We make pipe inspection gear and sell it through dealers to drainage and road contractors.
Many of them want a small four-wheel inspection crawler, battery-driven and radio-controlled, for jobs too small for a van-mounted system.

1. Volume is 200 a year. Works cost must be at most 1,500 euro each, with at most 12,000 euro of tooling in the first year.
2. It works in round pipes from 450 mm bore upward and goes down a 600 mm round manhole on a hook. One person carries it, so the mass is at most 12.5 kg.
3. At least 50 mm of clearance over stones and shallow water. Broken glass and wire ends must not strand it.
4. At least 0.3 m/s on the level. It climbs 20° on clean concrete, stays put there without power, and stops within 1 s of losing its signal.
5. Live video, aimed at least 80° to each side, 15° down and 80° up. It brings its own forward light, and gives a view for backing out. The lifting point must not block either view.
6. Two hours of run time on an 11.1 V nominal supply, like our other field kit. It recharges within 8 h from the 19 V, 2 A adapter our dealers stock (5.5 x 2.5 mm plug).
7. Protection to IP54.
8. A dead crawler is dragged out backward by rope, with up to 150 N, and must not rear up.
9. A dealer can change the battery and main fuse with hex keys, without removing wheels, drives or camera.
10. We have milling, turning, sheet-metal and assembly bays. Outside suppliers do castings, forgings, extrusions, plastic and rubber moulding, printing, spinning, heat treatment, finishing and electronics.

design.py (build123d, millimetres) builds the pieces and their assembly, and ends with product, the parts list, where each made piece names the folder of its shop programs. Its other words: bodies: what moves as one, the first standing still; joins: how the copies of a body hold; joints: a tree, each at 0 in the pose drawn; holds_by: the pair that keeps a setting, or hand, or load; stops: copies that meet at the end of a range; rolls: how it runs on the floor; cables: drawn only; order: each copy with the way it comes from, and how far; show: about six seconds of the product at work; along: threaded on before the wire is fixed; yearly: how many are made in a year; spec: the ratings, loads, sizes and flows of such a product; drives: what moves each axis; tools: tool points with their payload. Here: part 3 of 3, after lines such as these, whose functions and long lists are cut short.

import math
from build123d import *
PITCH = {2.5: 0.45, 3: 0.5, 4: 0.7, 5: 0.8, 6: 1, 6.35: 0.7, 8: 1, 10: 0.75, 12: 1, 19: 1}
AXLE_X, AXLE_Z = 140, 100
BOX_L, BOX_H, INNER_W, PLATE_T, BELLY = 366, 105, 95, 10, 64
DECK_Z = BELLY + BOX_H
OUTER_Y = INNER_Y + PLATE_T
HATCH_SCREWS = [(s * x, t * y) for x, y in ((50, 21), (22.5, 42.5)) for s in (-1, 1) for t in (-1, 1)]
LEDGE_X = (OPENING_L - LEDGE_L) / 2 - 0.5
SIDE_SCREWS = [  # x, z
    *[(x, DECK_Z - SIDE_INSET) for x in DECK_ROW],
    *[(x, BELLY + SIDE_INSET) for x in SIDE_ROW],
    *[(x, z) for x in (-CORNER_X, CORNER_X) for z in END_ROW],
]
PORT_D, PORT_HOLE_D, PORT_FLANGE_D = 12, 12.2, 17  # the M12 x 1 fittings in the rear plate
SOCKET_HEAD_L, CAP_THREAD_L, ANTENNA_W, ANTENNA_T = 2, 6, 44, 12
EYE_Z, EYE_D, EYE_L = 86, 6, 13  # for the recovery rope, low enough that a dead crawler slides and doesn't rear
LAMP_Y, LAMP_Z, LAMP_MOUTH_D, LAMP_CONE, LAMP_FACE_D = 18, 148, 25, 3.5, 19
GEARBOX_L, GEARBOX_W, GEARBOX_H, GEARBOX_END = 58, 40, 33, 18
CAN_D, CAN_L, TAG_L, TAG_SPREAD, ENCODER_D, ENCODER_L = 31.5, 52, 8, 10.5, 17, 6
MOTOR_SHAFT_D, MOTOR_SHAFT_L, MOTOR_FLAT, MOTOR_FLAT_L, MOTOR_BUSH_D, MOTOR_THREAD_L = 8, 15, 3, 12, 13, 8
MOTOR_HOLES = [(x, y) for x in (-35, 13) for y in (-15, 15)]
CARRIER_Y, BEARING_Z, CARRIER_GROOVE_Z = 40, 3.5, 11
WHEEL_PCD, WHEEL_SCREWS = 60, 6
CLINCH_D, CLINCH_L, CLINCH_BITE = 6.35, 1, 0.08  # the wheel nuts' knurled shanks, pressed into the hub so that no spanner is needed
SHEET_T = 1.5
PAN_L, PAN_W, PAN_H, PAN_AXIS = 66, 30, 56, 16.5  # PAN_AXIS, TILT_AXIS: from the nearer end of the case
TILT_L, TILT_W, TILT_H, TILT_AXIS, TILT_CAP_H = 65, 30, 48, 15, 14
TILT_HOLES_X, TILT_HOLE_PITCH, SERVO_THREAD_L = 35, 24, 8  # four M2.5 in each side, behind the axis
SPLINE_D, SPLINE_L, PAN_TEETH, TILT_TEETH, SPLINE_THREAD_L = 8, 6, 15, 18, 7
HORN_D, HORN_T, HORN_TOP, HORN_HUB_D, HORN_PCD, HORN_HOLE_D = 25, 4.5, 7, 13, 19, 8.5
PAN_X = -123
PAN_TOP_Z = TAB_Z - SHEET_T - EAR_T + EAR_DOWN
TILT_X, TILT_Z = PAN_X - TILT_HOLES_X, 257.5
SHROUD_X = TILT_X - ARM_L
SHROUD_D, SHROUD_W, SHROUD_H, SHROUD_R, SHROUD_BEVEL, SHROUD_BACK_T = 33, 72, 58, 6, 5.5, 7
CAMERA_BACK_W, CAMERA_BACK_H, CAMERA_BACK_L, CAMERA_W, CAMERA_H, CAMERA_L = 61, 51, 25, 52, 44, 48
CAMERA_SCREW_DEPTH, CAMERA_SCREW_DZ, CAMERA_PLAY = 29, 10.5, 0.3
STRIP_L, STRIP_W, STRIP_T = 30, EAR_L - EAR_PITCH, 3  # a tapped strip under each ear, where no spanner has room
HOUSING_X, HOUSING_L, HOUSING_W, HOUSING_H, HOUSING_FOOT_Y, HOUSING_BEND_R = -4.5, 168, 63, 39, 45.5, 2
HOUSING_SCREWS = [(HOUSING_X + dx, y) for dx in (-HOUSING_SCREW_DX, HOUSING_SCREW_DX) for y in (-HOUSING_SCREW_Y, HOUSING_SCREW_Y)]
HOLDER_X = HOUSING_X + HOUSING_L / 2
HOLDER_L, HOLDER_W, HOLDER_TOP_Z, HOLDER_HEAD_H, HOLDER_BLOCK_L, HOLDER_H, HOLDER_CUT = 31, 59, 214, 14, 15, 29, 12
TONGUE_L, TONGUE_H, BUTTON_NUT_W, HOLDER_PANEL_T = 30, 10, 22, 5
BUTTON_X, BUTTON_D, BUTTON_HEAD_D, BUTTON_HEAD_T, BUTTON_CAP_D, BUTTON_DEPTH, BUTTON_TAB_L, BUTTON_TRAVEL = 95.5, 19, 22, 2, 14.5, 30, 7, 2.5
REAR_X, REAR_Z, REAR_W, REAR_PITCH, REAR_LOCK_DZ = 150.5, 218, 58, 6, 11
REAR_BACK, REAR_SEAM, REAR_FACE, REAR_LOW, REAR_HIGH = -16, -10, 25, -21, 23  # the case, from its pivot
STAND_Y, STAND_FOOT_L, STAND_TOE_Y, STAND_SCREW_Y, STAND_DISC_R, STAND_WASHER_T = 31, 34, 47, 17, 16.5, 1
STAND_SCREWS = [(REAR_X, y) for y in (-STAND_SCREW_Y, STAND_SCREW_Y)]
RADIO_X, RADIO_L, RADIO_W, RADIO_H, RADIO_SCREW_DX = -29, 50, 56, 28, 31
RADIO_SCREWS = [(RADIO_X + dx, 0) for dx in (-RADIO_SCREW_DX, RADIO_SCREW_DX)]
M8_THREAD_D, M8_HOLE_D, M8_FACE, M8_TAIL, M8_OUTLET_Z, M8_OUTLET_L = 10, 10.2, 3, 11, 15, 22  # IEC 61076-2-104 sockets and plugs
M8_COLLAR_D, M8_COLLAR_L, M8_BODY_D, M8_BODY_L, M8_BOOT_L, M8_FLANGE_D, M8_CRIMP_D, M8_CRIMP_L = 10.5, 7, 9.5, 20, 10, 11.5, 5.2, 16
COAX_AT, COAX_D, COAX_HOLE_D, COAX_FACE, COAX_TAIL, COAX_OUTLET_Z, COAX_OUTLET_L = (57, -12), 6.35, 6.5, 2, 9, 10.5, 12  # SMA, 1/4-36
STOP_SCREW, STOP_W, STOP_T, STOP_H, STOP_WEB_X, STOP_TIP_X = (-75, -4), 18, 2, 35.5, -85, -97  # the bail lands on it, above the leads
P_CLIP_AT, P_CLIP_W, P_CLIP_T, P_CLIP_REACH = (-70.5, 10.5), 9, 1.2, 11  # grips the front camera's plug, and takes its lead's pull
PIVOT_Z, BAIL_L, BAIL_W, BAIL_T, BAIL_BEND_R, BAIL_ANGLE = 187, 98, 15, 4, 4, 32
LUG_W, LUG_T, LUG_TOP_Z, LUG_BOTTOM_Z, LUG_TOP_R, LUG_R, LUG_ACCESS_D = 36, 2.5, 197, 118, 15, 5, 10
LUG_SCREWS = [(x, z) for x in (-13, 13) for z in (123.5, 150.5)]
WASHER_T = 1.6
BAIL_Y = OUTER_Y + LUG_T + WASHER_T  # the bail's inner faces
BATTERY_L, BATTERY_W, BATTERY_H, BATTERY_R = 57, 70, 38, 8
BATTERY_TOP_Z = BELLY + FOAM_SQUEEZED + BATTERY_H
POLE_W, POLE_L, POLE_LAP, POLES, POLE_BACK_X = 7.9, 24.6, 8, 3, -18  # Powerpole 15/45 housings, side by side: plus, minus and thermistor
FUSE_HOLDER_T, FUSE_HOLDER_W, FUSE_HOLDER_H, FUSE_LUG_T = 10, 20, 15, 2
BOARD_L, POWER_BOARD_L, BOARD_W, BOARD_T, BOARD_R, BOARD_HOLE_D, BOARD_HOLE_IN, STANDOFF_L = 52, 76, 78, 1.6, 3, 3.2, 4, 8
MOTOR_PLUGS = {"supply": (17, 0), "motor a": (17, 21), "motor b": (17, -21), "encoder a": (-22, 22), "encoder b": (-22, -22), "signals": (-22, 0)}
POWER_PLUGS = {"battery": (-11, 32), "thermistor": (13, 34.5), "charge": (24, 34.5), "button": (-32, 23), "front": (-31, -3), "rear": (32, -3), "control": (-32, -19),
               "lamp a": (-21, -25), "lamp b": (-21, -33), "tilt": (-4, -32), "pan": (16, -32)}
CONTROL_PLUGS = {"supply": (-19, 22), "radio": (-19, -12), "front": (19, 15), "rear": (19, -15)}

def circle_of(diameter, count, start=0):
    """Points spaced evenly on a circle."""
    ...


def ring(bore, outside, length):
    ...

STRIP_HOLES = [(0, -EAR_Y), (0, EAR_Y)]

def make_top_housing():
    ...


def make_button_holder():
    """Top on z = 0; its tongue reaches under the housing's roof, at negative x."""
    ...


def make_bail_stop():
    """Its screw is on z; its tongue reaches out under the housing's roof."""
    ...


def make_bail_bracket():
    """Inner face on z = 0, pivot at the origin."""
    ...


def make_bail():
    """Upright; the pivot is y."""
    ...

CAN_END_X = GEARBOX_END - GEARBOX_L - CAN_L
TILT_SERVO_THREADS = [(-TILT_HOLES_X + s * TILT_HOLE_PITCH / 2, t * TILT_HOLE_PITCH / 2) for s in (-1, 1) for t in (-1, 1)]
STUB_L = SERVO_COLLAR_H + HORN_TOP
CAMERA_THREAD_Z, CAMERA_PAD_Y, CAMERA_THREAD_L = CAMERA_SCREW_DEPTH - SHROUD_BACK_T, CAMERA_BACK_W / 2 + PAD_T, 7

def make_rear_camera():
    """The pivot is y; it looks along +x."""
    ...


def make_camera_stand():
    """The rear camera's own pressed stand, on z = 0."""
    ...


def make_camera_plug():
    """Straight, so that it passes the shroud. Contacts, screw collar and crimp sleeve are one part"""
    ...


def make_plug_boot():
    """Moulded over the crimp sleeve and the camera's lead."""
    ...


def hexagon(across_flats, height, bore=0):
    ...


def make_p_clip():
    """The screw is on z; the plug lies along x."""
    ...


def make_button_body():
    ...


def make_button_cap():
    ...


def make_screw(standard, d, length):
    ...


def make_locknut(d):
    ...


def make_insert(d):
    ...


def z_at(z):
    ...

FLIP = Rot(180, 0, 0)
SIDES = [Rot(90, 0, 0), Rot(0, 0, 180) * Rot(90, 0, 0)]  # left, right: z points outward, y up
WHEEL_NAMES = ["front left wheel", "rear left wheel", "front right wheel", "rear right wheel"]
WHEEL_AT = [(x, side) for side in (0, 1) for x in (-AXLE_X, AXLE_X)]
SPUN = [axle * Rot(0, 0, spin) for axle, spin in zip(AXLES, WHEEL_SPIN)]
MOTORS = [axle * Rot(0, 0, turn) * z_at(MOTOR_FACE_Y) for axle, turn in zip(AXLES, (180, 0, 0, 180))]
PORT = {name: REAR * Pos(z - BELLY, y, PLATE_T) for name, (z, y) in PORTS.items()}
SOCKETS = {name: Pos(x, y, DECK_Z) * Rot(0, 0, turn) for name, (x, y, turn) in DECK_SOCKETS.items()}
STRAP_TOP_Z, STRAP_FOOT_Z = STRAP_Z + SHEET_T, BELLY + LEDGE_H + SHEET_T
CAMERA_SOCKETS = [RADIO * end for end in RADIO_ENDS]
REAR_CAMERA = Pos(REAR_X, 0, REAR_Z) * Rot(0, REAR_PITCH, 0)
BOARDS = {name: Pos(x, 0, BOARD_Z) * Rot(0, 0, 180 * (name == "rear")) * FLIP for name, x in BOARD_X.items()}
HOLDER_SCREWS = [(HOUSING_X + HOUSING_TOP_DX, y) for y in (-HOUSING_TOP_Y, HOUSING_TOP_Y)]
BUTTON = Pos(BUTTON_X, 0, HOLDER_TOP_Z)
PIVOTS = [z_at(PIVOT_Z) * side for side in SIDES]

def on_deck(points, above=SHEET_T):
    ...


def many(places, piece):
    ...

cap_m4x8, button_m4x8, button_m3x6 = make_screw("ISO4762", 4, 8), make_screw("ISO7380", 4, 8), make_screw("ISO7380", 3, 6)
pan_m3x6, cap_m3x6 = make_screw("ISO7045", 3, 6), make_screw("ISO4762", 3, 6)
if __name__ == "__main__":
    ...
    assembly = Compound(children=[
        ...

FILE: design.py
        *many([p * z_at(M8_FACE) for p in CAMERA_SOCKETS], make_camera_plug()),  # Camera plug
        *many([p * z_at(M8_FACE) for p in CAMERA_SOCKETS], make_plug_boot()),  # Plug boot
        *many(on_deck(RADIO_SCREWS), cap_m4x8),  # Radio screw
        Pos(*P_CLIP_AT, DECK_Z) * make_p_clip(),  # Cable clip-1
        Pos(*P_CLIP_AT, DECK_Z + 2 * P_CLIP_T) * cap_m4x8,  # Clip screw-1
        Pos(*STOP_SCREW, DECK_Z) * make_bail_stop(),  # Bail stop-1
        Pos(*STOP_SCREW, DECK_Z + STOP_T) * cap_m4x8,  # Stop screw-1
        Pos(HOUSING_X, 0, DECK_Z) * make_top_housing(),  # Top housing-1

        *many(on_deck(HOUSING_SCREWS), cap_m4x8),  # Housing screw
        Pos(HOLDER_X, 0, HOLDER_TOP_Z) * make_button_holder(),  # Button holder-1
        *many(on_deck(HOLDER_SCREWS, HOUSING_H - SHEET_T), make_insert(4)),  # Holder insert
        *many(on_deck(HOLDER_SCREWS, HOUSING_H), cap_m4x8),  # Holder screw
        BUTTON * make_button_body(),  # Button body-1
        BUTTON * make_button_cap(),  # Button cap-1
        BUTTON * z_at(-HOLDER_PANEL_T) * Rot(0, 0, 30) * FLIP * hexagon(BUTTON_NUT_W, 3, BUTTON_D),  # Button nut-1
        Pos(REAR_X, 0, DECK_Z) * make_camera_stand(),  # Camera stand-1
        *many(on_deck(STAND_SCREWS), ring(4.3, 12, STAND_WASHER_T)),  # Stand washer
        *many(on_deck(STAND_SCREWS, SHEET_T + STAND_WASHER_T), cap_m4x8),  # Stand screw
        REAR_CAMERA * make_rear_camera(),  # Rear camera-1
        *many([REAR_CAMERA * z_at(dz) * side * z_at(STAND_Y + SHEET_T) for side in SIDES for dz in (-REAR_LOCK_DZ, REAR_LOCK_DZ)], pan_m3x6),  # Rear camera screw
        *many([p * z_at(OUTER_Y) for p in PIVOTS], make_bail_bracket()),  # Bail bracket
        *many([p * Pos(x, z - PIVOT_Z, OUTER_Y + LUG_T) for p in PIVOTS for x, z in LUG_SCREWS], button_m4x8),  # Bail bracket screw
        z_at(PIVOT_Z) * Rot(0, 90 - BAIL_ANGLE, 0) * make_bail(),  # Bail-1
        *many([p * z_at(y) for p in PIVOTS for y in (BAIL_Y - WASHER_T, BAIL_Y + BAIL_T)], ring(6.4, 12, WASHER_T)),  # Friction washer
        *many([p * z_at(BAIL_Y + BAIL_T + WASHER_T) for p in PIVOTS], make_screw("ISO7380", 6, 18)),  # Pivot bolt
        *many([p * z_at(OUTER_Y) * FLIP for p in PIVOTS], make_locknut(6)),  # Pivot nut
    ])


# ---------------------------------------------------------------- the product
def copies(name, count, group=0):
    """The names of one run of copies: copies("Key", 2, 1) is Key-3 and Key-4."""
    return [f"{name}-{group * count + k + 1}" for k in range(count)]


def thread(d, start, end, male=False):
    return {"male": male, "d": d, "pitch": PITCH[d], "from": list(start), "to": list(end)}


def made(folder, material, finish):
    return {"folder": folder, "material": material, "finish": finish}


def bought(name, material, finish, grams, threads=()):
    return {"bought": name, "material": material, "finish": finish, "grams": grams, **({"threads": list(threads)} if threads else {})}


def standard(name, finish="stainless steel"):
    return {"bought": name, "finish": finish}


ALLOY, SHEET_ALLOY, STAINLESS, ANODISED = "aluminium 6061-T6", "aluminium 5052-H32", "stainless steel 304", "anodised aluminium"
GREY_ANODISED = "grey anodised aluminium"
GEAR_MOTOR = "worm gear motor 12 V 20 W, 100:1, self-locking, 45 rpm unloaded, 2.2 N m at 1.7 A, gearbox 58 x 40, shaft 8 mm, with Hall encoder"
PAN_UNIT = "hobby servo large 150 g, 66 x 30, 2.4 N m, 6 V, 4 A stalled, 180 deg, 15-tooth 8 mm spline, waterproof, metal gears, ball bearings"
TILT_UNIT = "double-shaft robot servo RDS5160, 65 x 30 x 48, 5.7 N m, 6 V, 3.5 A stalled, 180 deg, 18-tooth 8 mm spline, waterproof, metal gears, ball bearings"
RADIO_UNIT = "potted radio link 12 V 3 W, 2.4 GHz control and 5.8 GHz video, with two M8 A 4-pin camera sockets, their switch and one antenna port"
PLUG_UNIT = "circular cable plug M8 A, 4 pins, IP67, 30 V, 3 A, straight, moulded"
LAMP_UNIT = "potted LED lamp module 12 V 3 W"
BUTTON_UNIT = "panel push button 19 mm, latching, flush, 5 A, IP67, potted terminals"
SOCKET_UNIT = "sealed DC charge socket 5.5 x 2.5, M12, 24 V 5 A, for a 19 V 2 A mains adapter"
REAR_UNIT = "reversing camera 12 V 1.5 W, IP68, with six infrared lamps and its stand"
OUTPUT_THREAD = {d: [thread(d, (0, 0, SPLINE_L), (0, 0, SPLINE_L - SPLINE_THREAD_L))] for d in (3, 4)}
HORN_THREADS = [thread(3, (x, y, HORN_TOP), (x, y, HORN_TOP - HORN_T)) for x, y in circle_of(HORN_PCD, 4)]
M8_SOCKET_THREAD, M8_PLUG_THREAD = thread(8, (0, 0, M8_FACE), (0, 0, M8_FACE - 7)), thread(8, (0, 0, 0), (0, 0, -6), True)


def panel_nut(d, size, height, grams):
    return bought(f"panel nut {size}", "brass", "nickel", grams, [thread(d, (0, 0, 0), (0, 0, height))])


def deck_connector(name, pins):
    """Its number of pins keeps a plug out of the other kinds' sockets."""
    kind = f"M8 {'B' if pins == 5 else 'A'}, {pins} pins, IP67, 30 V, {3 if pins < 6 else 1.5} A"
    threads = [thread(M8_THREAD_D, (0, 0, 0), (0, 0, -M8_TAIL), True), M8_SOCKET_THREAD]
    return {f"{name} socket": bought(f"circular connector {kind}, panel, front mount", "brass", "nickel", 6, threads),
            f"{name} plug": bought(f"circular cable plug {kind}, angled", "TPU", "black plastic", 6, [M8_PLUG_THREAD])}


PIECES = {
    "Floor": made("floor", ALLOY, ANODISED),
    "Hatch": made("hatch", ALLOY, ANODISED),
    "Deck": made("deck", ALLOY, ANODISED),
    "Front plate": made("front_plate", ALLOY, ANODISED),
    "Rear plate": made("rear_plate", ALLOY, ANODISED),
    "Side plate": made("side_plate", ALLOY, ANODISED),
    "Lamp bezel": made("lamp_bezel", ALLOY, ANODISED),
    "Lamp window": made("lamp_window", "PC", "clear"),
    "Motor bracket": made("motor_bracket", SHEET_ALLOY, ANODISED),
    "Bearing carrier": made("bearing_carrier", ALLOY, ANODISED),
    "Inner spacer": made("inner_spacer", "stainless steel 303", "stainless steel"),
    "Outer spacer": made("outer_spacer", ALLOY, "aluminium"),
    "Stub shaft": made("stub_shaft", "stainless steel 420", "stainless steel"),
    "Hub": made("hub", ALLOY, ANODISED),
    "Rim": made("rim", SHEET_ALLOY, ANODISED),
    "Tyre": made("tyre", "rubber NR", "black rubber"),
    "Battery pad": made("battery_pad", "foam", "black foam"),
    "Battery strap": made("battery_strap", SHEET_ALLOY, "aluminium"),
    "Motor board": made("motor_board", "FR4", "green plastic"),
    "Power board": made("power_board", "FR4", "green plastic"),
    "Control board": made("control_board", "FR4", "green plastic"),
    "Pedestal cheek": made("pedestal_cheek", SHEET_ALLOY, GREY_ANODISED),
    "Nut strip": made("nut_strip", STAINLESS, "stainless steel") | {"threads": [thread(4, (x, y, STRIP_T), (x, y, 0)) for x, y in STRIP_HOLES]},
    "Pan bracket": made("pan_bracket", SHEET_ALLOY, ANODISED),
    "Idler disc": made("idler_disc", ALLOY, ANODISED),
    "Tilt arm": made("tilt_arm", SHEET_ALLOY, ANODISED),
    "Camera shroud": made("camera_shroud", "PA12", "white plastic"),
    "Top housing": made("top_housing", SHEET_ALLOY, GREY_ANODISED),
    "Button holder": made("button_holder", "PA12", "white plastic"),
    "Bail stop": made("bail_stop", SHEET_ALLOY, "black anodised aluminium"),
    "Bail bracket": made("bail_bracket", STAINLESS, "stainless steel"),
    "Bail": made("bail", STAINLESS, "stainless steel"),
    "Gearbox": bought(GEAR_MOTOR, "zinc alloy", "zinc alloy", 230, [thread(4, (x, y, 0), (x, y, -MOTOR_THREAD_L)) for x, y in MOTOR_HOLES]),
    "Motor": bought(GEAR_MOTOR, "nickel steel", "nickel", 160),
    "Motor shaft": bought(GEAR_MOTOR, "steel", "steel", 18),
    "Pan servo": bought(PAN_UNIT, "aluminium", "black plastic", 149),
    "Pan output": bought(PAN_UNIT, "steel", "steel", 3, OUTPUT_THREAD[4]),
    "Tilt servo top": bought(TILT_UNIT, "PA6-GF30", "black plastic", 55, [thread(2.5, (x, y, 0), (x, y, -SERVO_THREAD_L)) for x, y in TILT_SERVO_THREADS]),
    "Tilt servo middle": bought(TILT_UNIT, "aluminium", "#b8323c paint", 75),
    "Tilt servo bottom": bought(TILT_UNIT, "PA6-GF30", "black plastic", 26,
                                [thread(2.5, (x, y, -z), (x, y, SERVO_THREAD_L - z)) for x, y, z in [(0, 0, TILT_H + STUB_L), *[(*p, TILT_H) for p in TILT_SERVO_THREADS]]]),
    "Tilt output": bought(TILT_UNIT, "steel", "steel", 4, OUTPUT_THREAD[3]),
    "Servo horn": bought("round servo horn 25 mm, 15-tooth 8 mm spline", "aluminium", "aluminium", 6, HORN_THREADS),
    "Tilt horn": bought("round servo horn 25 mm, 18-tooth 8 mm spline", "aluminium", "aluminium", 6, HORN_THREADS),
    "Front camera": bought("video camera 1080p, 12 V 1.5 W, IP68", "aluminium", "#2e2d30 paint", 130,
                           [thread(3, (x, s * CAMERA_PAD_Y, CAMERA_THREAD_Z), (x, s * (CAMERA_PAD_Y - CAMERA_THREAD_L), CAMERA_THREAD_Z))
                            for x in (-CAMERA_SCREW_DZ, CAMERA_SCREW_DZ) for s in (-1, 1)]),
    "Rear camera": bought(REAR_UNIT, "aluminium", "black paint", 120,
                          [thread(3, (0, s * STAND_Y, z), (0, s * (STAND_Y - 6), z)) for z in (-REAR_LOCK_DZ, REAR_LOCK_DZ) for s in (-1, 1)]),
    "Camera stand": bought("pressed stand for a reversing camera", "steel", "black paint", 55),
    "Lamp": bought(LAMP_UNIT, "aluminium", "black paint", 10),
    "Lamp emitter": bought(LAMP_UNIT, "silicone", "#e2e07a plastic", 1),
    "Battery": bought("lithium-ion battery pack 3S2P 11.1 V 6.4 Ah, 10 A cells, with 25 A protection board, balancer and 10k thermistor", "PVC", "blue plastic", 300),
    "Battery socket": bought("Powerpole 15/45 connector, 3 poles, 30 A, keyed, with mounting wings", "PC", "red plastic", 11),
    "Battery plug": bought("Powerpole 15/45 cable connector, 3 poles, 30 A, keyed", "PC", "red plastic", 9),
    "Fuse holder": bought("mini blade fuse holder 32 V 30 A, with spring clips, leads and two screw lugs", "PA6-GF30", "black plastic", 6),
    "Main fuse": bought("mini blade fuse 32 V 20 A", "PA6", "yellow plastic", 0.5),
    "Radio unit": bought(RADIO_UNIT, "ABS", "black plastic", 90),
    "Camera socket": bought(RADIO_UNIT, "brass", "nickel", 5, [M8_SOCKET_THREAD]),
    "Camera plug": bought(PLUG_UNIT, "brass", "nickel", 5, [M8_PLUG_THREAD]),
    "Plug boot": bought(PLUG_UNIT, "TPU", "black plastic", 1),
    "Antenna": bought("panel patch antenna 2.4 and 5.8 GHz, IP67, M12 stud, with SMA lead", "ASA", "black plastic", 25, [thread(PORT_D, (0, 0, 0), (0, 0, -10), True)]),
    **deck_connector("Servo", 5), **deck_connector("Button", 3), **deck_connector("Radio", 6),
    "Deck nut": panel_nut(M8_THREAD_D, "M10 x 0.75", 2.5, 1.3),
    "Coax socket": bought("sealed SMA bulkhead adapter, jack to jack", "brass", "gold", 4,
                          [thread(COAX_D, (0, 0, 0), (0, 0, -COAX_TAIL), True), thread(COAX_D, (0, 0, COAX_FACE), (0, 0, COAX_FACE + 5), True)]),
    "Coax plug": bought("sealed SMA cable plug, angled", "brass", "gold", 5, [thread(COAX_D, (0, 0, 0), (0, 0, 5.5))]),
    "Coax nut": panel_nut(COAX_D, "1/4-36", 2, 0.4),
    "Vent": bought("membrane pressure vent M12 x 1, IP68", "PA6", "black plastic", 2, [thread(PORT_D, (0, 0, 0), (0, 0, -7), True)]),
    "Tow eye": bought("eye bolt M6, 75 kg, stainless A2", STAINLESS, "stainless steel", 45, [thread(EYE_D, (0, 0, 0), (0, 0, -EYE_L), True)]),
    "Cable clip": bought("nylon P-clip 9.5 mm, M4", "PA6", "black plastic", 0.7),
    "Button body": bought(BUTTON_UNIT, STAINLESS, "stainless steel", 20, [thread(BUTTON_D, (0, 0, 0), (0, 0, -16), True)]),
    "Button cap": bought(BUTTON_UNIT, STAINLESS, "stainless steel", 3),
    "Button nut": panel_nut(BUTTON_D, "M19 x 1", 3, 3),
    "Charge socket": bought(SOCKET_UNIT, "brass", "nickel", 9,
                            [thread(PORT_D, (0, 0, 0), (0, 0, -10), True), thread(PORT_D, (0, 0, SOCKET_HEAD_L), (0, 0, SOCKET_HEAD_L + CAP_THREAD_L), True)]),
    "Charge cap": bought("screw cap M12 x 1 with gasket, IP68", "PA6", "black plastic", 1.2, [thread(PORT_D, (0, 0, 0), (0, 0, CAP_THREAD_L + 1))]),
    "Socket nut": panel_nut(PORT_D, "M12 x 1", 2.5, 1.2),
    "Wheel nut": bought("self-clinching hexagon locknut M5, knurled shank, nylon insert, stainless", STAINLESS, "stainless steel", 1.5, [thread(5, (0, 0, -CLINCH_L), (0, 0, 6.2))]),
    "Standoff": bought("brass board pillar M3 x 8, with a 6 mm stud", "brass", "brass", 1.8,
                       [thread(3, (0, 0, 0), (0, 0, -6), True), thread(3, (0, 0, STANDOFF_L), (0, 0, STANDOFF_L - 6))]),
    "Shaft seal": bought("rotary shaft seal 12 x 22 x 7, type AS, nbr, stainless spring", "rubber NBR", "black rubber", 4.6),
    "Side seal": bought("O-ring 272 x 1.5, nbr", "rubber NBR", "black rubber", 2),
    "Hatch seal": bought("O-ring 102 x 1.5, nbr", "rubber NBR", "black rubber", 0.7),
    "Circlip": bought("shaft circlip DIN 471 12 x 1, groove 11.5 x 1.1", "stainless spring steel 301", "stainless steel", 0.5) | {"flexible": True},
    "Bore circlip": bought("bore circlip DIN 472 28 x 1.2, groove 29.4 x 1.3", "stainless spring steel 301", "stainless steel", 1.8) | {"flexible": True},
    "Stand washer": bought("large washer ISO7093 M4, stainless", STAINLESS, "stainless steel", 0.8),
    "Ear washer": bought("small washer ISO7092 M4, stainless", STAINLESS, "stainless steel", 0.15),
    "Key": bought("parallel key DIN6885 A 3 x 3 x 12, stainless", STAINLESS, "stainless steel", 0.8),
    "Carrier O-ring": standard("ORING 32.5x1.5", "black rubber"),
    "Window O-ring": standard("ORING 25x1.5", "black rubber"),
    "Lamp O-ring": standard("ORING 10x1.5", "black rubber"),
    "Port O-ring": standard("ORING 12x1", "black rubber"),
    "Socket O-ring": standard("ORING 10x1", "black rubber"),
    "Coax O-ring": standard("ORING 6.5x1", "black rubber"),
    "Friction washer": standard("NYLON M6", "white plastic"),
    "Shroud insert": standard("INSERT M3x4", "brass"),
    "Holder insert": standard("INSERT M4x6", "brass"),
    "Camera screw": standard("ISO7380 M3x10", "blackened steel"),
    "Rear camera screw": standard("ISO7045 M3x6", "blackened steel"),
    "Horn screw": standard("ISO7045 M4x6", "blackened steel"),
    "Tilt horn screw": standard("ISO7045 M3x6", "blackened steel"),
    **{name: standard(size) for size, names in {
        "BEARING 6001": ["Bearing outer ring", "Bearing inner ring"],  # sealed, 2RS
        "BEARING 684": ["Idler outer ring", "Idler inner ring"],
        "ISO4762 M3x6": ["Arm screw", "Shroud screw", "Strap screw"],
        "ISO4762 M3x8": ["Fuse holder screw"],
        "ISO4762 M3x12": ["Side screw"],
        "ISO4762 M4x8": ["Bracket screw", "Pedestal screw", "Radio screw", "Clip screw", "Stop screw", "Housing screw", "Holder screw", "Stand screw"],
        "ISO4762 M4x12": ["Carrier screw"],
        "ISO4762 M4x16": ["Bezel screw"],
        "ISO4762 M5x18": ["Wheel screw"],
        "ISO10642 M3x8": ["Hatch screw"],
        "ISO7380 M3x6": ["Pan bracket screw"],
        "ISO7380 M4x8": ["Motor screw", "Bail bracket screw"],
        "ISO7380 M6x18": ["Pivot bolt"],
        "ISO7045 M2.5x6": ["Idler screw"],
        "ISO7045 M2.5x8": ["Servo screw"],
        "ISO7045 M3x6": ["Board screw"],
        "ISO7045 M4x10": ["Ear screw"],
        "ISO4026 M4x6": ["Hub set screw"],
        "ISO10511 M3": ["Stud nut"],
        "STUD M3x10": ["Strap stud"],
        "ISO7040 M6": ["Pivot nut"],
    }.items() for name in names},
}

WHEEL_PARTS = {"Motor shaft": 1, "Stub shaft": 1, "Bearing inner ring": 2, "Inner spacer": 1, "Circlip": 1, "Key": 1,
               "Hub": 1, "Hub set screw": 1, "Rim": 2, "Tyre": 1, "Wheel screw": WHEEL_SCREWS, "Wheel nut": WHEEL_SCREWS}
TILT_CASE = ["Tilt servo top-1", "Tilt servo middle-1", "Tilt servo bottom-1"]
BODIES = {
    "frame": ["Floor-1"],
    **{wheel: [c for name, count in WHEEL_PARTS.items() for c in copies(name, count, k)] for k, wheel in enumerate(WHEEL_NAMES)},
    "pan": ["Pan output-1", "Servo horn-1", "Horn screw-1", "Pan bracket-1", *copies("Pan bracket screw", 4), *TILT_CASE, *copies("Servo screw", 8),
            "Idler inner ring-1", "Idler screw-1"],
    "tilt": ["Tilt output-1", "Tilt horn-1", "Tilt horn screw-1", "Idler disc-1", "Idler outer ring-1", "Tilt arm-1", *copies("Arm screw", 8), "Camera shroud-1",
             *copies("Shroud insert", 4), *copies("Shroud screw", 4), "Front camera-1", *copies("Camera screw", 4)],
    "bail": ["Bail-1"],
    "button": ["Button cap-1"],
}

JOINS = [
    *[[f"Bearing inner ring-{k + 1}", f"Stub shaft-{k // 2 + 1}", "press"] for k in range(8)],
    *[[f"Shaft seal-{k}", f"Bearing carrier-{k}", "press"] for k in range(1, 5)],  # its rubber rim is sold 0.2 over the seat, and drawn at size
    *[[insert, "Camera shroud-1", "press"] for insert in copies("Shroud insert", 4)],  # knurled and melted in
    *[[insert, "Button holder-1", "press"] for insert in copies("Holder insert", 2)],  # knurled and melted in
    ["Idler outer ring-1", "Idler disc-1", "press"],
    *[[pad, other, "glue"] for pad, holder in (("Battery pad-1", "Hatch-1"), ("Battery pad-2", "Battery strap-1")) for other in (holder, "Battery-1")],  # self-adhesive foam
    *[[nut, f"Hub-{k + 1}", "press"] for k in range(4) for nut in copies("Wheel nut", WHEEL_SCREWS, k)],  # clinched
    *[[stud, "Battery strap-1", "press"] for stud in copies("Strap stud", 2)],  # clinched, with flush heads
    ["Battery plug-1", "Battery socket-1", "press"], ["Main fuse-1", "Fuse holder-1", "press"],  # pushed by hand between sprung contacts
    # Cured silicone seals these joints; tenons, rebates and the side screws carry their loads
    *[[plate, end, "glue"] for plate in ("Floor-1", "Deck-1") for end in ("Front plate-1", "Rear plate-1")],
    ["Lamp bezel-1", "Front plate-1", "glue"],
]

ABOVE, BELOW, AHEAD, BEHIND = [0, 0, 1], [0, 0, -1], [-1, 0, 0], [1, 0, 0]
OUTWARD = [[0, -1, 0], [0, 1, 0]]  # of the left and the right side


def put(names, way=None, travel=20):
    names = [names] if isinstance(names, str) else names
    return {"put": names, "from": way, "travel": travel} if way else {"put": names}


def group(name, *steps):
    return {"group": name, "steps": list(steps)}


def turned(place, way):
    """A direction of a placed piece, in the product's frame."""
    return [round(v, 4) for v in (place * Pos(way)).position - place.position]


def drive_groups(k):
    """One wheel's bearing cartridge, and its motor on the bracket."""
    n, side = k + 1, WHEEL_AT[k][1]
    out, back = OUTWARD[side], OUTWARD[1 - side]
    rings = [[f"Bearing outer ring-{2 * k + i}", f"Bearing inner ring-{2 * k + i}"] for i in (1, 2)]
    return [
        group(f"cartridge {n}", put(f"Bearing carrier-{n}"), put(rings[1], back, 40), put([f"Outer spacer-{n}", f"Inner spacer-{n}"], back, 30), put(rings[0], back),
              put(f"Bore circlip-{n}", back), put(f"Stub shaft-{n}", back, 65), put(f"Circlip-{n}", out, 35), put(f"Shaft seal-{n}", out, 35),
              put(f"Carrier O-ring-{n}", back, 25)),
        group(f"motor {n}", put([f"Gearbox-{n}", f"Motor-{n}", f"Motor shaft-{n}"]), put(f"Motor bracket-{n}", out), put(copies("Motor screw", 4, k), out)),
    ]


def side_group(side):
    out, back = OUTWARD[side], OUTWARD[1 - side]
    steps = [put(f"Side plate-{side + 1}"), put(f"Side seal-{side + 1}", back)]
    for k in (2 * side, 2 * side + 1):
        steps += [put(f"@cartridge {k + 1}", out, 30), put(copies("Carrier screw", 4, k), out), put(f"@motor {k + 1}", back, 25),
                  put(copies("Bracket screw", 2, k), back, 50)]
    return group(f"side {side + 1}", *steps)


def wheel_steps(k):
    n, side = k + 1, WHEEL_AT[k][1]
    out, radial = OUTWARD[side], turned(SPUN[k], (1, 0, 0))
    return [
        group(f"hub {n}", put(f"Hub-{n}"), put(copies("Wheel nut", WHEEL_SCREWS, k), OUTWARD[1 - side])),
        put(f"Key-{n}", radial, 10), put(f"@hub {n}", out, 25), put(f"Hub set screw-{n}", radial, 35),
        put(f"Rim-{2 * n - 1}", out, 40), put(f"Tyre-{n}", out, 60), put(f"Rim-{2 * n}", out, 40), put(copies("Wheel screw", WHEEL_SCREWS, k), out, 50),
    ]


def both_sides(name, count, travel=20):
    return [put(copies(name, count, side), OUTWARD[side], travel) for side in (0, 1)]


ORDER = [
    *[step for k in range(4) for step in drive_groups(k)], side_group(0), side_group(1),
    group("bezel", put("Lamp bezel-1"), put(copies("Window O-ring", 2), BEHIND), put(copies("Lamp window", 2), BEHIND),
          *[put([f"Lamp-{k}", f"Lamp emitter-{k}"], BEHIND) for k in (1, 2)]),
    group("front", put("Front plate-1"), put(copies("Lamp O-ring", 2), AHEAD), put("@bezel", AHEAD), put(copies("Bezel screw", 4), AHEAD)),
    group("rear", put("Rear plate-1"), put("Tow eye-1", BEHIND), put(copies("Port O-ring", 3), BEHIND), put(["Antenna-1", "Charge socket-1", "Vent-1"], BEHIND),
          put(copies("Socket nut", 3), AHEAD), put("Charge cap-1", BEHIND)),
    group("deck", put("Deck-1"), put([*copies("Socket O-ring", 4), "Coax O-ring-1"], ABOVE),
          put([*copies("Servo socket", 2), "Radio socket-1", "Button socket-1", "Coax socket-1"], ABOVE),
          put([*copies("Deck nut", 4), "Coax nut-1"], BELOW), put(copies("Standoff", 16), BELOW),
          put([*copies("Motor board", 2), "Power board-1", "Control board-1"], BELOW), put(copies("Board screw", 16), BELOW)),
    put("Floor-1"), put("@front", AHEAD), put("@rear", BEHIND), put("@deck", ABOVE, 45),
    # All inner leads are plugged in through the open sides, the last motors' with their side plate 60 off; the plates then close square onto their seals.
    *[step for side in (1, 0) for step in (put(f"@side {side + 1}", OUTWARD[side], 60), put(copies("Side screw", len(SIDE_SCREWS), side), OUTWARD[side]))],
    group("strap", put("Battery strap-1"), put(copies("Strap stud", 2), BELOW), put("Battery socket-1", ABOVE), put(copies("Stud nut", 2), ABOVE)),
    # The battery's plug hangs out of the opening on its lead: it is pushed home, and the fuse put in, before the hatch goes up.
    group("battery", put("Hatch-1"), put("Battery pad-1", ABOVE), put("Battery-1", ABOVE), put("Battery pad-2", ABOVE), put("@strap", ABOVE, 45), put("Fuse holder-1", ABOVE, 45),
          put([*copies("Strap screw", 2), *copies("Fuse holder screw", 2)], ABOVE, 45), put("Battery plug-1", BEHIND), put("Main fuse-1", ABOVE)),
    put("Hatch seal-1", BELOW), put("@battery", BELOW, 55), put(copies("Hatch screw", len(HATCH_SCREWS)), BELOW),
    group("pedestal", put(["Pan servo-1", "Pan output-1"]), *both_sides("Pedestal cheek", 1), put(copies("Nut strip", 2), BELOW, 50),
          put(copies("Ear washer", 4), ABOVE), put(copies("Ear screw", 4), ABOVE), put("Servo horn-1", ABOVE), put("Horn screw-1", ABOVE)),
    put("@pedestal", ABOVE, 30), put(copies("Pedestal screw", 4), ABOVE), put("Pan bracket-1", ABOVE), put(copies("Pan bracket screw", 4), ABOVE, 45),
    group("idler", put("Idler disc-1"), put(["Idler outer ring-1", "Idler inner ring-1"], OUTWARD[1])),
    group("tilt servo", put([*TILT_CASE, "Tilt output-1"]), put("Tilt horn-1", OUTWARD[0]), put("@idler", OUTWARD[1])),
    put("@tilt servo", ABOVE, 40), *both_sides("Servo screw", 4),
    # The front camera's lead goes through shroud and arm, plug first.
    group("head", put("Camera shroud-1"), put(copies("Shroud insert", 4), BEHIND), put("Tilt arm-1", BEHIND), put(copies("Shroud screw", 4), BEHIND, 55),
          put("Front camera-1", AHEAD, 35), *both_sides("Camera screw", 2)),
    put("@head", AHEAD, 40), *both_sides("Arm screw", 4), put("Tilt horn screw-1", OUTWARD[0]), put("Idler screw-1", OUTWARD[1]),
    group("radio", put(["Radio unit-1", *copies("Camera socket", 2)]), *[put([f"Camera plug-{k}", f"Plug boot-{k}"], way) for k, way in ((1, AHEAD), (2, BEHIND))],
          put("Cable clip-1", AHEAD)),
    put("@radio", ABOVE), put(copies("Radio screw", 2), ABOVE, 45), put("Clip screw-1", ABOVE, 45),
    put("Bail stop-1", ABOVE, 45), put("Stop screw-1", ABOVE, 45), put([*copies("Servo plug", 2), "Radio plug-1", "Button plug-1", "Coax plug-1"], ABOVE),
    put("Camera stand-1", ABOVE), put(copies("Stand washer", 2), ABOVE), put(copies("Stand screw", 2), ABOVE),
    put("Rear camera-1", ABOVE, 50), *both_sides("Rear camera screw", 2),
    group("holder", put("Button holder-1"), put(copies("Holder insert", 2), ABOVE), put("Button nut-1", BELOW, 40), put(["Button body-1", "Button cap-1"], ABOVE, 45)),
    group("housing", put("Top housing-1"), put("@holder", BEHIND, 35), put(copies("Holder screw", 2), ABOVE)),
    put("@housing", ABOVE, 50), put(copies("Housing screw", 4), ABOVE),
    group("bail", put("Bail-1"), *[step for side in (0, 1) for step in (
        put(f"Friction washer-{2 * side + 2}", OUTWARD[side]), put(f"Pivot bolt-{side + 1}", OUTWARD[side]), put(f"Friction washer-{2 * side + 1}", OUTWARD[1 - side]),
        put(f"Bail bracket-{side + 1}", OUTWARD[1 - side]), put(f"Pivot nut-{side + 1}", OUTWARD[1 - side]))]),
    put("@bail", ABOVE, 100), *both_sides("Bail bracket screw", 4),
    *[step for k in range(4) for step in wheel_steps(k)],
]


#   11.1 V, 17.6 A with everything stalled: battery, through its 25 A protection board, the 20 A blade fuse beside it, the 30 A plug on its strap,
#       a 2.5 mm2 pair and the two main transistors on the power board. The push button drives those through its deck socket, so it cuts the drives.
#       Each branch has its own fuse: 8 A for each motor board, 4 A for each servo's converter, 2 A for control, radio and cameras, 1 A for the lamps.
#   19 V, 1.1 A: a mains adapter (17 to 24 V) at the capped charge socket, through a 3 A fuse and a diode, so that the socket's pin is dead. The charger on the
#       power board gives 1.5 A, then holds 12.47 V (4.16 V a cell), ends by its timer after 6.6 h, and stops when the pack's thermistor is outside 0 to 40 C.
#   6 V, 2 x 5 A: a step-down converter on the power board for each servo.    3.3 V, 0.05 A: regulator on the control board, for logic, encoders and tilt sensor.
# Loads
#   4 gear motors, 1.7 A each: one H-bridge each on the front and rear motor boards, by 0.75 mm2 pairs. Its gates have their dead time in hardware,
#       and a comparator on its shunt holds the motor to 3 A. Both motors of a side share their pulses.
#   4 Hall encoders: three-core leads to the motor boards, and on to the control board, which logs the distance and keeps both sides in step.
#   2 servos, 4 A and 3.5 A when stalled: 6 V and the control board's pulses from a 10 A plug on the power board, through a deck socket with two pins a pole.
#   2 lamps, 0.27 A each: low-side transistor on the power board, switched by the control board.
#   Radio unit, 0.3 A: 11.1 V, serial link and camera choice from the control board, through its deck socket.
#       Its coaxial lead goes through the deck to the antenna on the rear plate, outside all metal.
#   2 cameras, 0.14 A each: supply and video by a sealed plug on each camera's lead, in the radio unit's two sockets.
# A motor board's supply comes by an XT30 and its motors by JST VH; the control board's supply by a JST XH and its radio by a JST PH: neither pair can be swapped.
def cable(d, finish, *points):
    """A point is (x, y, z), then its direction and, unless it is on the frame, its body."""
    return {"d": d, "finish": finish, "through": [[p[2] if len(p) > 2 else "frame", list(p[0]), list(p[1])] for p in points]}


def plug(board, plugs, name, along=0):
    """Where a lead meets its plug on a board; it comes from below."""
    return tuple((BOARDS[board] * Pos(*plugs[name], BOARD_T + 1) * Pos(0, along)).position)


def under_deck(d, finish, start, end, z):
    """A lead that hangs in a loop between two plugs."""
    run = Vector(end[0] - start[0], end[1] - start[1])
    step = run.normalized() * min(LOOP_REACH, 0.45 * run.length)
    low = [((p[0] + s * step.X, p[1] + s * step.Y, z), tuple(run)) for p, s in ((start, 1), (end, -1))]
    return cable(d, finish, (start, BELOW), *low, (end, ABOVE))


def motor_leads(k):
    """Up from the motor and over its can, with a bow of slack for the open side plate. Red joins each motor's plus tag to pin 1 of its plug."""
    x, side = WHEEL_AT[k]
    out, hand, over_can = math.copysign(1, x), OUTWARD[side][1], AXLE_Z + 23
    board, channel, along = "front" if x < 0 else "rear", "a" if (x < 0) == (side == 0) else "b", (out, 0, 0)
    for colour, pole in (("red plastic", 1), ("black plastic", -1)):
        tag = (MOTORS[k] * Pos(CAN_END_X - TAG_L + 1, pole * TAG_SPREAD, -GEARBOX_H / 2)).position
        end = plug(board, MOTOR_PLUGS, f"motor {channel}", -pole * 1.3)
        dy = end[1] - plug(board, MOTOR_PLUGS, f"motor {channel}")[1]
        yield cable(2, colour, ((tag.X, tag.Y + dy, tag.Z), (-out, 0, 1)), ((out * 54, hand * 28 + dy, over_can), along), ((out * 79, hand * 3 + dy, over_can), along),
                    ((out * 104, hand * 28 + dy, over_can), along), (end, ABOVE))
    cap = (MOTORS[k] * Pos(CAN_END_X - ENCODER_L / 2, 0, -GEARBOX_H / 2)).position
    yield cable(2.5, "grey plastic", ((cap.X, cap.Y - hand * ENCODER_D / 2, cap.Z), (0, -hand, 0.3)), ((cap.X, hand * 2, cap.Z + 14), ABOVE),
                ((out * 60, hand * 8, over_can + 3), (out, hand * 0.6, 0)), ((out * 88, hand * 30, over_can + 3), along), ((out * 116, hand * 8, over_can + 3), along),
                ((out * 140, hand * 18, over_can + 3), (out, hand * 0.4, 0)), (plug(board, MOTOR_PLUGS, f"encoder {channel}"), ABOVE))


def outlet(name):
    """Where a lead enters its plug on the deck."""
    return tuple((SOCKETS[name] * Pos(M8_OUTLET_L, 0, M8_FACE + M8_OUTLET_Z)).position), turned(SOCKETS[name], (-1, 0, 0))


def tail(name):
    """The inner end of a deck socket."""
    return tuple((SOCKETS[name] * z_at(-M8_TAIL)).position)


def boot(k):
    """A camera's lead, from where it enters its plug to the crimp."""
    return [(tuple((CAMERA_SOCKETS[k] * z_at(M8_FACE + z)).position), turned(CAMERA_SOCKETS[k], (0, 0, -1))) for z in (M8_BODY_L + M8_BOOT_L, M8_CRIMP_L)]


RADIO_BACK_X, OVER_RADIO = RADIO_X + RADIO_L / 2, DECK_Z + RADIO_H + 3.5
LOOP_Z, LOOP_REACH, COAX_Z = 128, 18, DECK_Z + COAX_FACE + COAX_OUTLET_Z
POLE_Z, FUSE_LEAD_Z = STRAP_TOP_Z + POLE_W / 2, STRAP_FOOT_Z + FUSE_HOLDER_H - 4
CABLES = [
    cable(5, "black rubber", ((SHROUD_X - SHROUD_BACK_T, 0, TILT_Z), BEHIND, "tilt"), ((-185, 0, 262.5), (1, 0.03, 1.2), "tilt"),
          ((-162, 10, 287), (1, 0.7, 0.7), "pan"), ((-132, 36, 296), (1, 1, -0.15), "pan"), ((-114, 58, 260), (0.15, 0.1, -1), "pan"),
          ((-111, 49, 210), (0, -0.45, -1)), ((-105, 32, 184), (0.55, -0.7, -0.75)), *boot(0)),
    cable(4.5, "black rubber", (tuple((REAR_CAMERA * Pos(REAR_BACK - 7, 0)).position), (-1, 0.2, -0.7)), ((116, 10, 198), (-0.5, 0.4, -1)),
          ((94, 24, 178), (-1, 0.3, -0.15)), ((72, 26, 176), AHEAD), ((48, 25.5, 175.5), (-1, -0.12, 0)), *boot(1)),
    cable(3, "orange plastic", ((TILT_X - TILT_AXIS + TILT_L, -8, 247), (1, 0.3, 0), "pan"), ((-98, 1, 240), (0.2, 0.9, -1), "pan"), ((-100, 20, 224), (-0.1, 0.6, -1)),
          ((-100, 22.5, 206), (0.25, -0.15, -1)), ((-80, 15, 187), (1, -0.2, 0)), ((-67, 14, 193), (0.8, 0, 1)),  # a dip and two bows of slack for the pan
          ((-53, 12, OVER_RADIO), (1, -0.6, 0)), ((-43, -5, OVER_RADIO), (0.8, -1, 0)), ((-34, -9, OVER_RADIO), BEHIND), ((-21, 3, OVER_RADIO), (0.1, 1, 0)),
          ((-8, 15, OVER_RADIO), BEHIND), ((5, 6, 194), (0.2, -1, -0.7)), outlet("tilt")),
    cable(3, "light grey plastic", ((PAN_X + PAN_AXIS, 0, PAN_TOP_Z - PAN_H + 4), (1, -0.1, 0.2)), ((-96, -8, 186), (0.4, -0.8, 1)), ((-88, -19, 197), (1, -0.7, 0.5)),
          ((-72, -23, 198.5), BEHIND), ((-56, -22, OVER_RADIO), BEHIND), ((-6, -21.5, OVER_RADIO), BEHIND), outlet("pan")),
    cable(3.5, "black plastic", ((RADIO_BACK_X, 12, 187), BEHIND), outlet("radio")),
    cable(2.8, "black plastic", ((RADIO_BACK_X, COAX_AT[1], COAX_Z), BEHIND), ((COAX_AT[0] - COAX_OUTLET_L, COAX_AT[1], COAX_Z), BEHIND)),
    *[cable(1.6, colour, ((BUTTON_X, y, HOLDER_TOP_Z - BUTTON_DEPTH - BUTTON_TAB_L + 1.5), AHEAD), ((84, dy - 7, 179), (-0.6, -1, 0)),
            ((76, dy - 18, 182.5), (-1, 0, 0.4)), (tuple(Vector(outlet("button")[0]) + (dy, 0, 0)), outlet("button")[1]))
      for colour, y, dy in (("red plastic", 4.75, 0.9), ("black plastic", -4.75, -0.9))],
    *[under_deck(3, "black plastic", tail(name), plug("power", POWER_PLUGS, name), LOOP_Z + dz) for name, dz in (("pan", 5), ("tilt", 2))],
    under_deck(3.5, "black plastic", tail("radio"), plug("control", CONTROL_PLUGS, "radio"), LOOP_Z - 1),
    under_deck(2.5, "black plastic", tail("button"), plug("power", POWER_PLUGS, "button"), LOOP_Z + 6),

    cable(2.8, "black plastic", ((*COAX_AT, DECK_Z - COAX_TAIL), BELOW), ((80, -12, LOOP_Z + 2), BEHIND), (tuple((PORT["antenna"] * z_at(-10)).position), BEHIND)),
    # The pack's plus goes through the fuse to the socket, its minus and thermistor straight there
    cable(3, "red plastic", ((-BATTERY_L / 2, -27, 96), (-1, -0.1, -0.7)), ((-36, -24, 86), (-0.35, 0.7, -0.8)), ((-LEDGE_X, -FUSE_HOLDER_W / 2, FUSE_LEAD_Z), OUTWARD[1])),
    cable(3, "red plastic", ((-LEDGE_X, FUSE_HOLDER_W / 2, FUSE_LEAD_Z), OUTWARD[1]), ((-34, 21, 93), ABOVE), ((-33.5, 9, 107.5), (0.2, -1, 0.6)),
          ((POLE_BACK_X, -POLE_W, POLE_Z), (1, -0.3, 0))),
    cable(3.5, "black plastic", ((-12, 31, BATTERY_TOP_Z), (-1, 0, 0.9)), ((-29, 19, POLE_Z + 2.5), (-0.1, -1, 0)), ((POLE_BACK_X, POLE_W / 2, POLE_Z), (1, -0.3, 0))),
    # The plug's lead, 190 long, lies in one turn above the pack, and lets the plug hang 100 below the belly
    cable(5, "red plastic", ((POLE_BACK_X + 2 * POLE_L - POLE_LAP, 0, POLE_Z), BEHIND), ((38.5, 16, 119.5), (0, 1, 0.35)), ((20, 33, 122), AHEAD), ((-20, 33, 121), AHEAD),
          ((-38, 14, 121), OUTWARD[0]), ((-34, -16, 122), (0.4, -1, 0.15)), (plug("power", POWER_PLUGS, "battery"), ABOVE)),
    cable(1.6, "white plastic", ((POLE_BACK_X + 2 * POLE_L - POLE_LAP, POLE_W, POLE_Z), BEHIND), ((33, 18, 117), (0, 1, 0.3)), ((18, 29, 120), AHEAD), ((-18, 29, 121), AHEAD),
          ((-34, 12, 121), OUTWARD[0]), ((-18, -22, 122), (1, -0.8, 0.1)), (plug("power", POWER_PLUGS, "thermistor"), ABOVE)),  # the thermistor's wire, tied along it
    cable(3, "black plastic", (tuple((PORT["charge"] * z_at(-12)).position), AHEAD), ((140, 16, LOOP_Z + 3), (-1, -0.4, 0)), ((32, -31, LOOP_Z + 3), (-1, -0.2, 0)),
          (plug("power", POWER_PLUGS, "charge"), ABOVE)),
    under_deck(4, "red plastic", plug("power", POWER_PLUGS, "front"), plug("front", MOTOR_PLUGS, "supply"), LOOP_Z + 2),
    under_deck(4, "red plastic", plug("power", POWER_PLUGS, "rear"), plug("rear", MOTOR_PLUGS, "supply"), LOOP_Z + 2),
    under_deck(3.5, "grey plastic", plug("power", POWER_PLUGS, "control"), plug("control", CONTROL_PLUGS, "supply"), LOOP_Z + 3),
    under_deck(4, "grey plastic", plug("control", CONTROL_PLUGS, "front"), plug("front", MOTOR_PLUGS, "signals"), LOOP_Z + 1),
    under_deck(4, "grey plastic", plug("control", CONTROL_PLUGS, "rear"), plug("rear", MOTOR_PLUGS, "signals"), LOOP_Z + 1),
    *[cable(1.6, colour, ((PLATE_T - BOX_L / 2, y + dy, LAMP_Z), (1, 0, -1)), ((-154, y + dy, 131), BEHIND), ((-52, y / 4 + 26 + dy, 131), BEHIND),
            (Vector(plug("power", POWER_PLUGS, name)) + (0, dy, 0), ABOVE))
      for y, name in ((-LAMP_Y, "lamp a"), (LAMP_Y, "lamp b")) for colour, dy in (("red plastic", -1), ("black plastic", 1))],
    *[lead for k in range(4) for lead in motor_leads(k)],
]


def bail_lands(z):
    """How far above level the bail stands when the edge of its crossbar comes down on that height."""
    reach = BAIL_L - BAIL_T
    return math.degrees(math.asin((z - PIVOT_Z) / math.hypot(reach, BAIL_W / 2)) + math.atan2(BAIL_W / 2, reach))


BAIL_RANGE = [round(bail_lands(HOLDER_TOP_Z + BUTTON_HEAD_T) - BAIL_ANGLE, 2), round(180 - bail_lands(DECK_Z + STOP_H) - BAIL_ANGLE, 2)]
BAIL_WAY = [math.cos(math.radians(BAIL_ANGLE)), 0, math.sin(math.radians(BAIL_ANGLE))]

product = {
    "name": "Pipeline inspection crawler",
    "yearly": 200,
    "pieces": PIECES,
    "bodies": BODIES,
    "joins": JOINS,
    "joints": [
        *[{"name": wheel, "type": "hinge", "on": "frame", "moves": wheel, "at": [x, OUTWARD[side][1] * CARRIER_Y, AXLE_Z], "axis": [0, -1, 0]}
          for wheel, (x, side) in zip(WHEEL_NAMES, WHEEL_AT)],
        {"name": "pan", "type": "hinge", "on": "frame", "moves": "pan", "at": [PAN_X, 0, PAN_TOP_Z], "axis": [0, 0, 1], "range": [-90, 90]},
        {"name": "tilt", "type": "hinge", "on": "pan", "moves": "tilt", "at": [TILT_X, 0, TILT_Z], "axis": [0, 1, 0], "range": [-20, 90]},
        {"name": "bail", "type": "hinge", "on": "frame", "moves": "bail", "at": [0, 0, PIVOT_Z], "axis": [0, -1, 0], "range": BAIL_RANGE,
         "holds_by": ["Friction washer-1", "Bail-1"]},
        {"name": "button", "type": "slide", "on": "frame", "moves": "button", "at": [BUTTON_X, 0, HOLDER_TOP_Z], "axis": [0, 0, -1], "range": [0, BUTTON_TRAVEL]},
    ],
    "stops": [{"joint": "bail", "at": at, "between": ["Bail-1", other]} for at, other in zip(BAIL_RANGE, ("Button body-1", "Bail stop-1"))],
    "drives": [
        *[{"joint": wheel, "by": [f"Gearbox-{k + 1}", f"Motor shaft-{k + 1}"], "rated": 2.2, "peak": 4, "speed": 250} for k, wheel in enumerate(WHEEL_NAMES)],
        {"joint": "pan", "by": ["Pan servo-1", "Pan output-1"], "rated": 0.8, "peak": 2.4, "speed": 60},
        {"joint": "tilt", "by": ["Tilt servo top-1", "Tilt output-1"], "rated": 1.9, "peak": 5.7, "speed": 60},
    ],
    "tools": [{"on": "Front camera-1", "at": [SHROUD_X - SHROUD_BACK_T - CAMERA_L, 0, TILT_Z], "payload_kg": 0}],
    "rolls": {"along": AHEAD, "wheels": [[wheel, f"Tyre-{k + 1}"] for k, wheel in enumerate(WHEEL_NAMES)]},
    "cables": CABLES,
    "order": ORDER,
    "show": [
        {"light": True, "seconds": 0.3},
        {"move": {"roll": 400}, "seconds": 1.2},
        {"move": {"pan": 55, "tilt": 25}, "seconds": 1.1},
        {"move": {"pan": 0, "tilt": 80}, "seconds": 1.1},
        {"move": {"pan": -55, "tilt": -15}, "seconds": 1.7},
        {"move": {"pan": 0, "tilt": 0, "roll": 0}, "seconds": 1.3},
    ],
    "spec": {"grams": 9700, "size": [488, 263, None], "volts": 11.1, "run_hours": 2, "ip": 54,
             "loads": [{"on": "Bail-1", "newtons": 108, "way": BAIL_WAY, "at": [BAIL_L * BAIL_WAY[0], 0, PIVOT_Z + BAIL_L * BAIL_WAY[2]]},  # hung on a hook
                       {"on": "Tow eye-1", "newtons": 150, "way": BEHIND},  # dragged out with its wheels locked
                       *[{"joint": wheel, "newton_metres": 4} for wheel in WHEEL_NAMES]]},
}
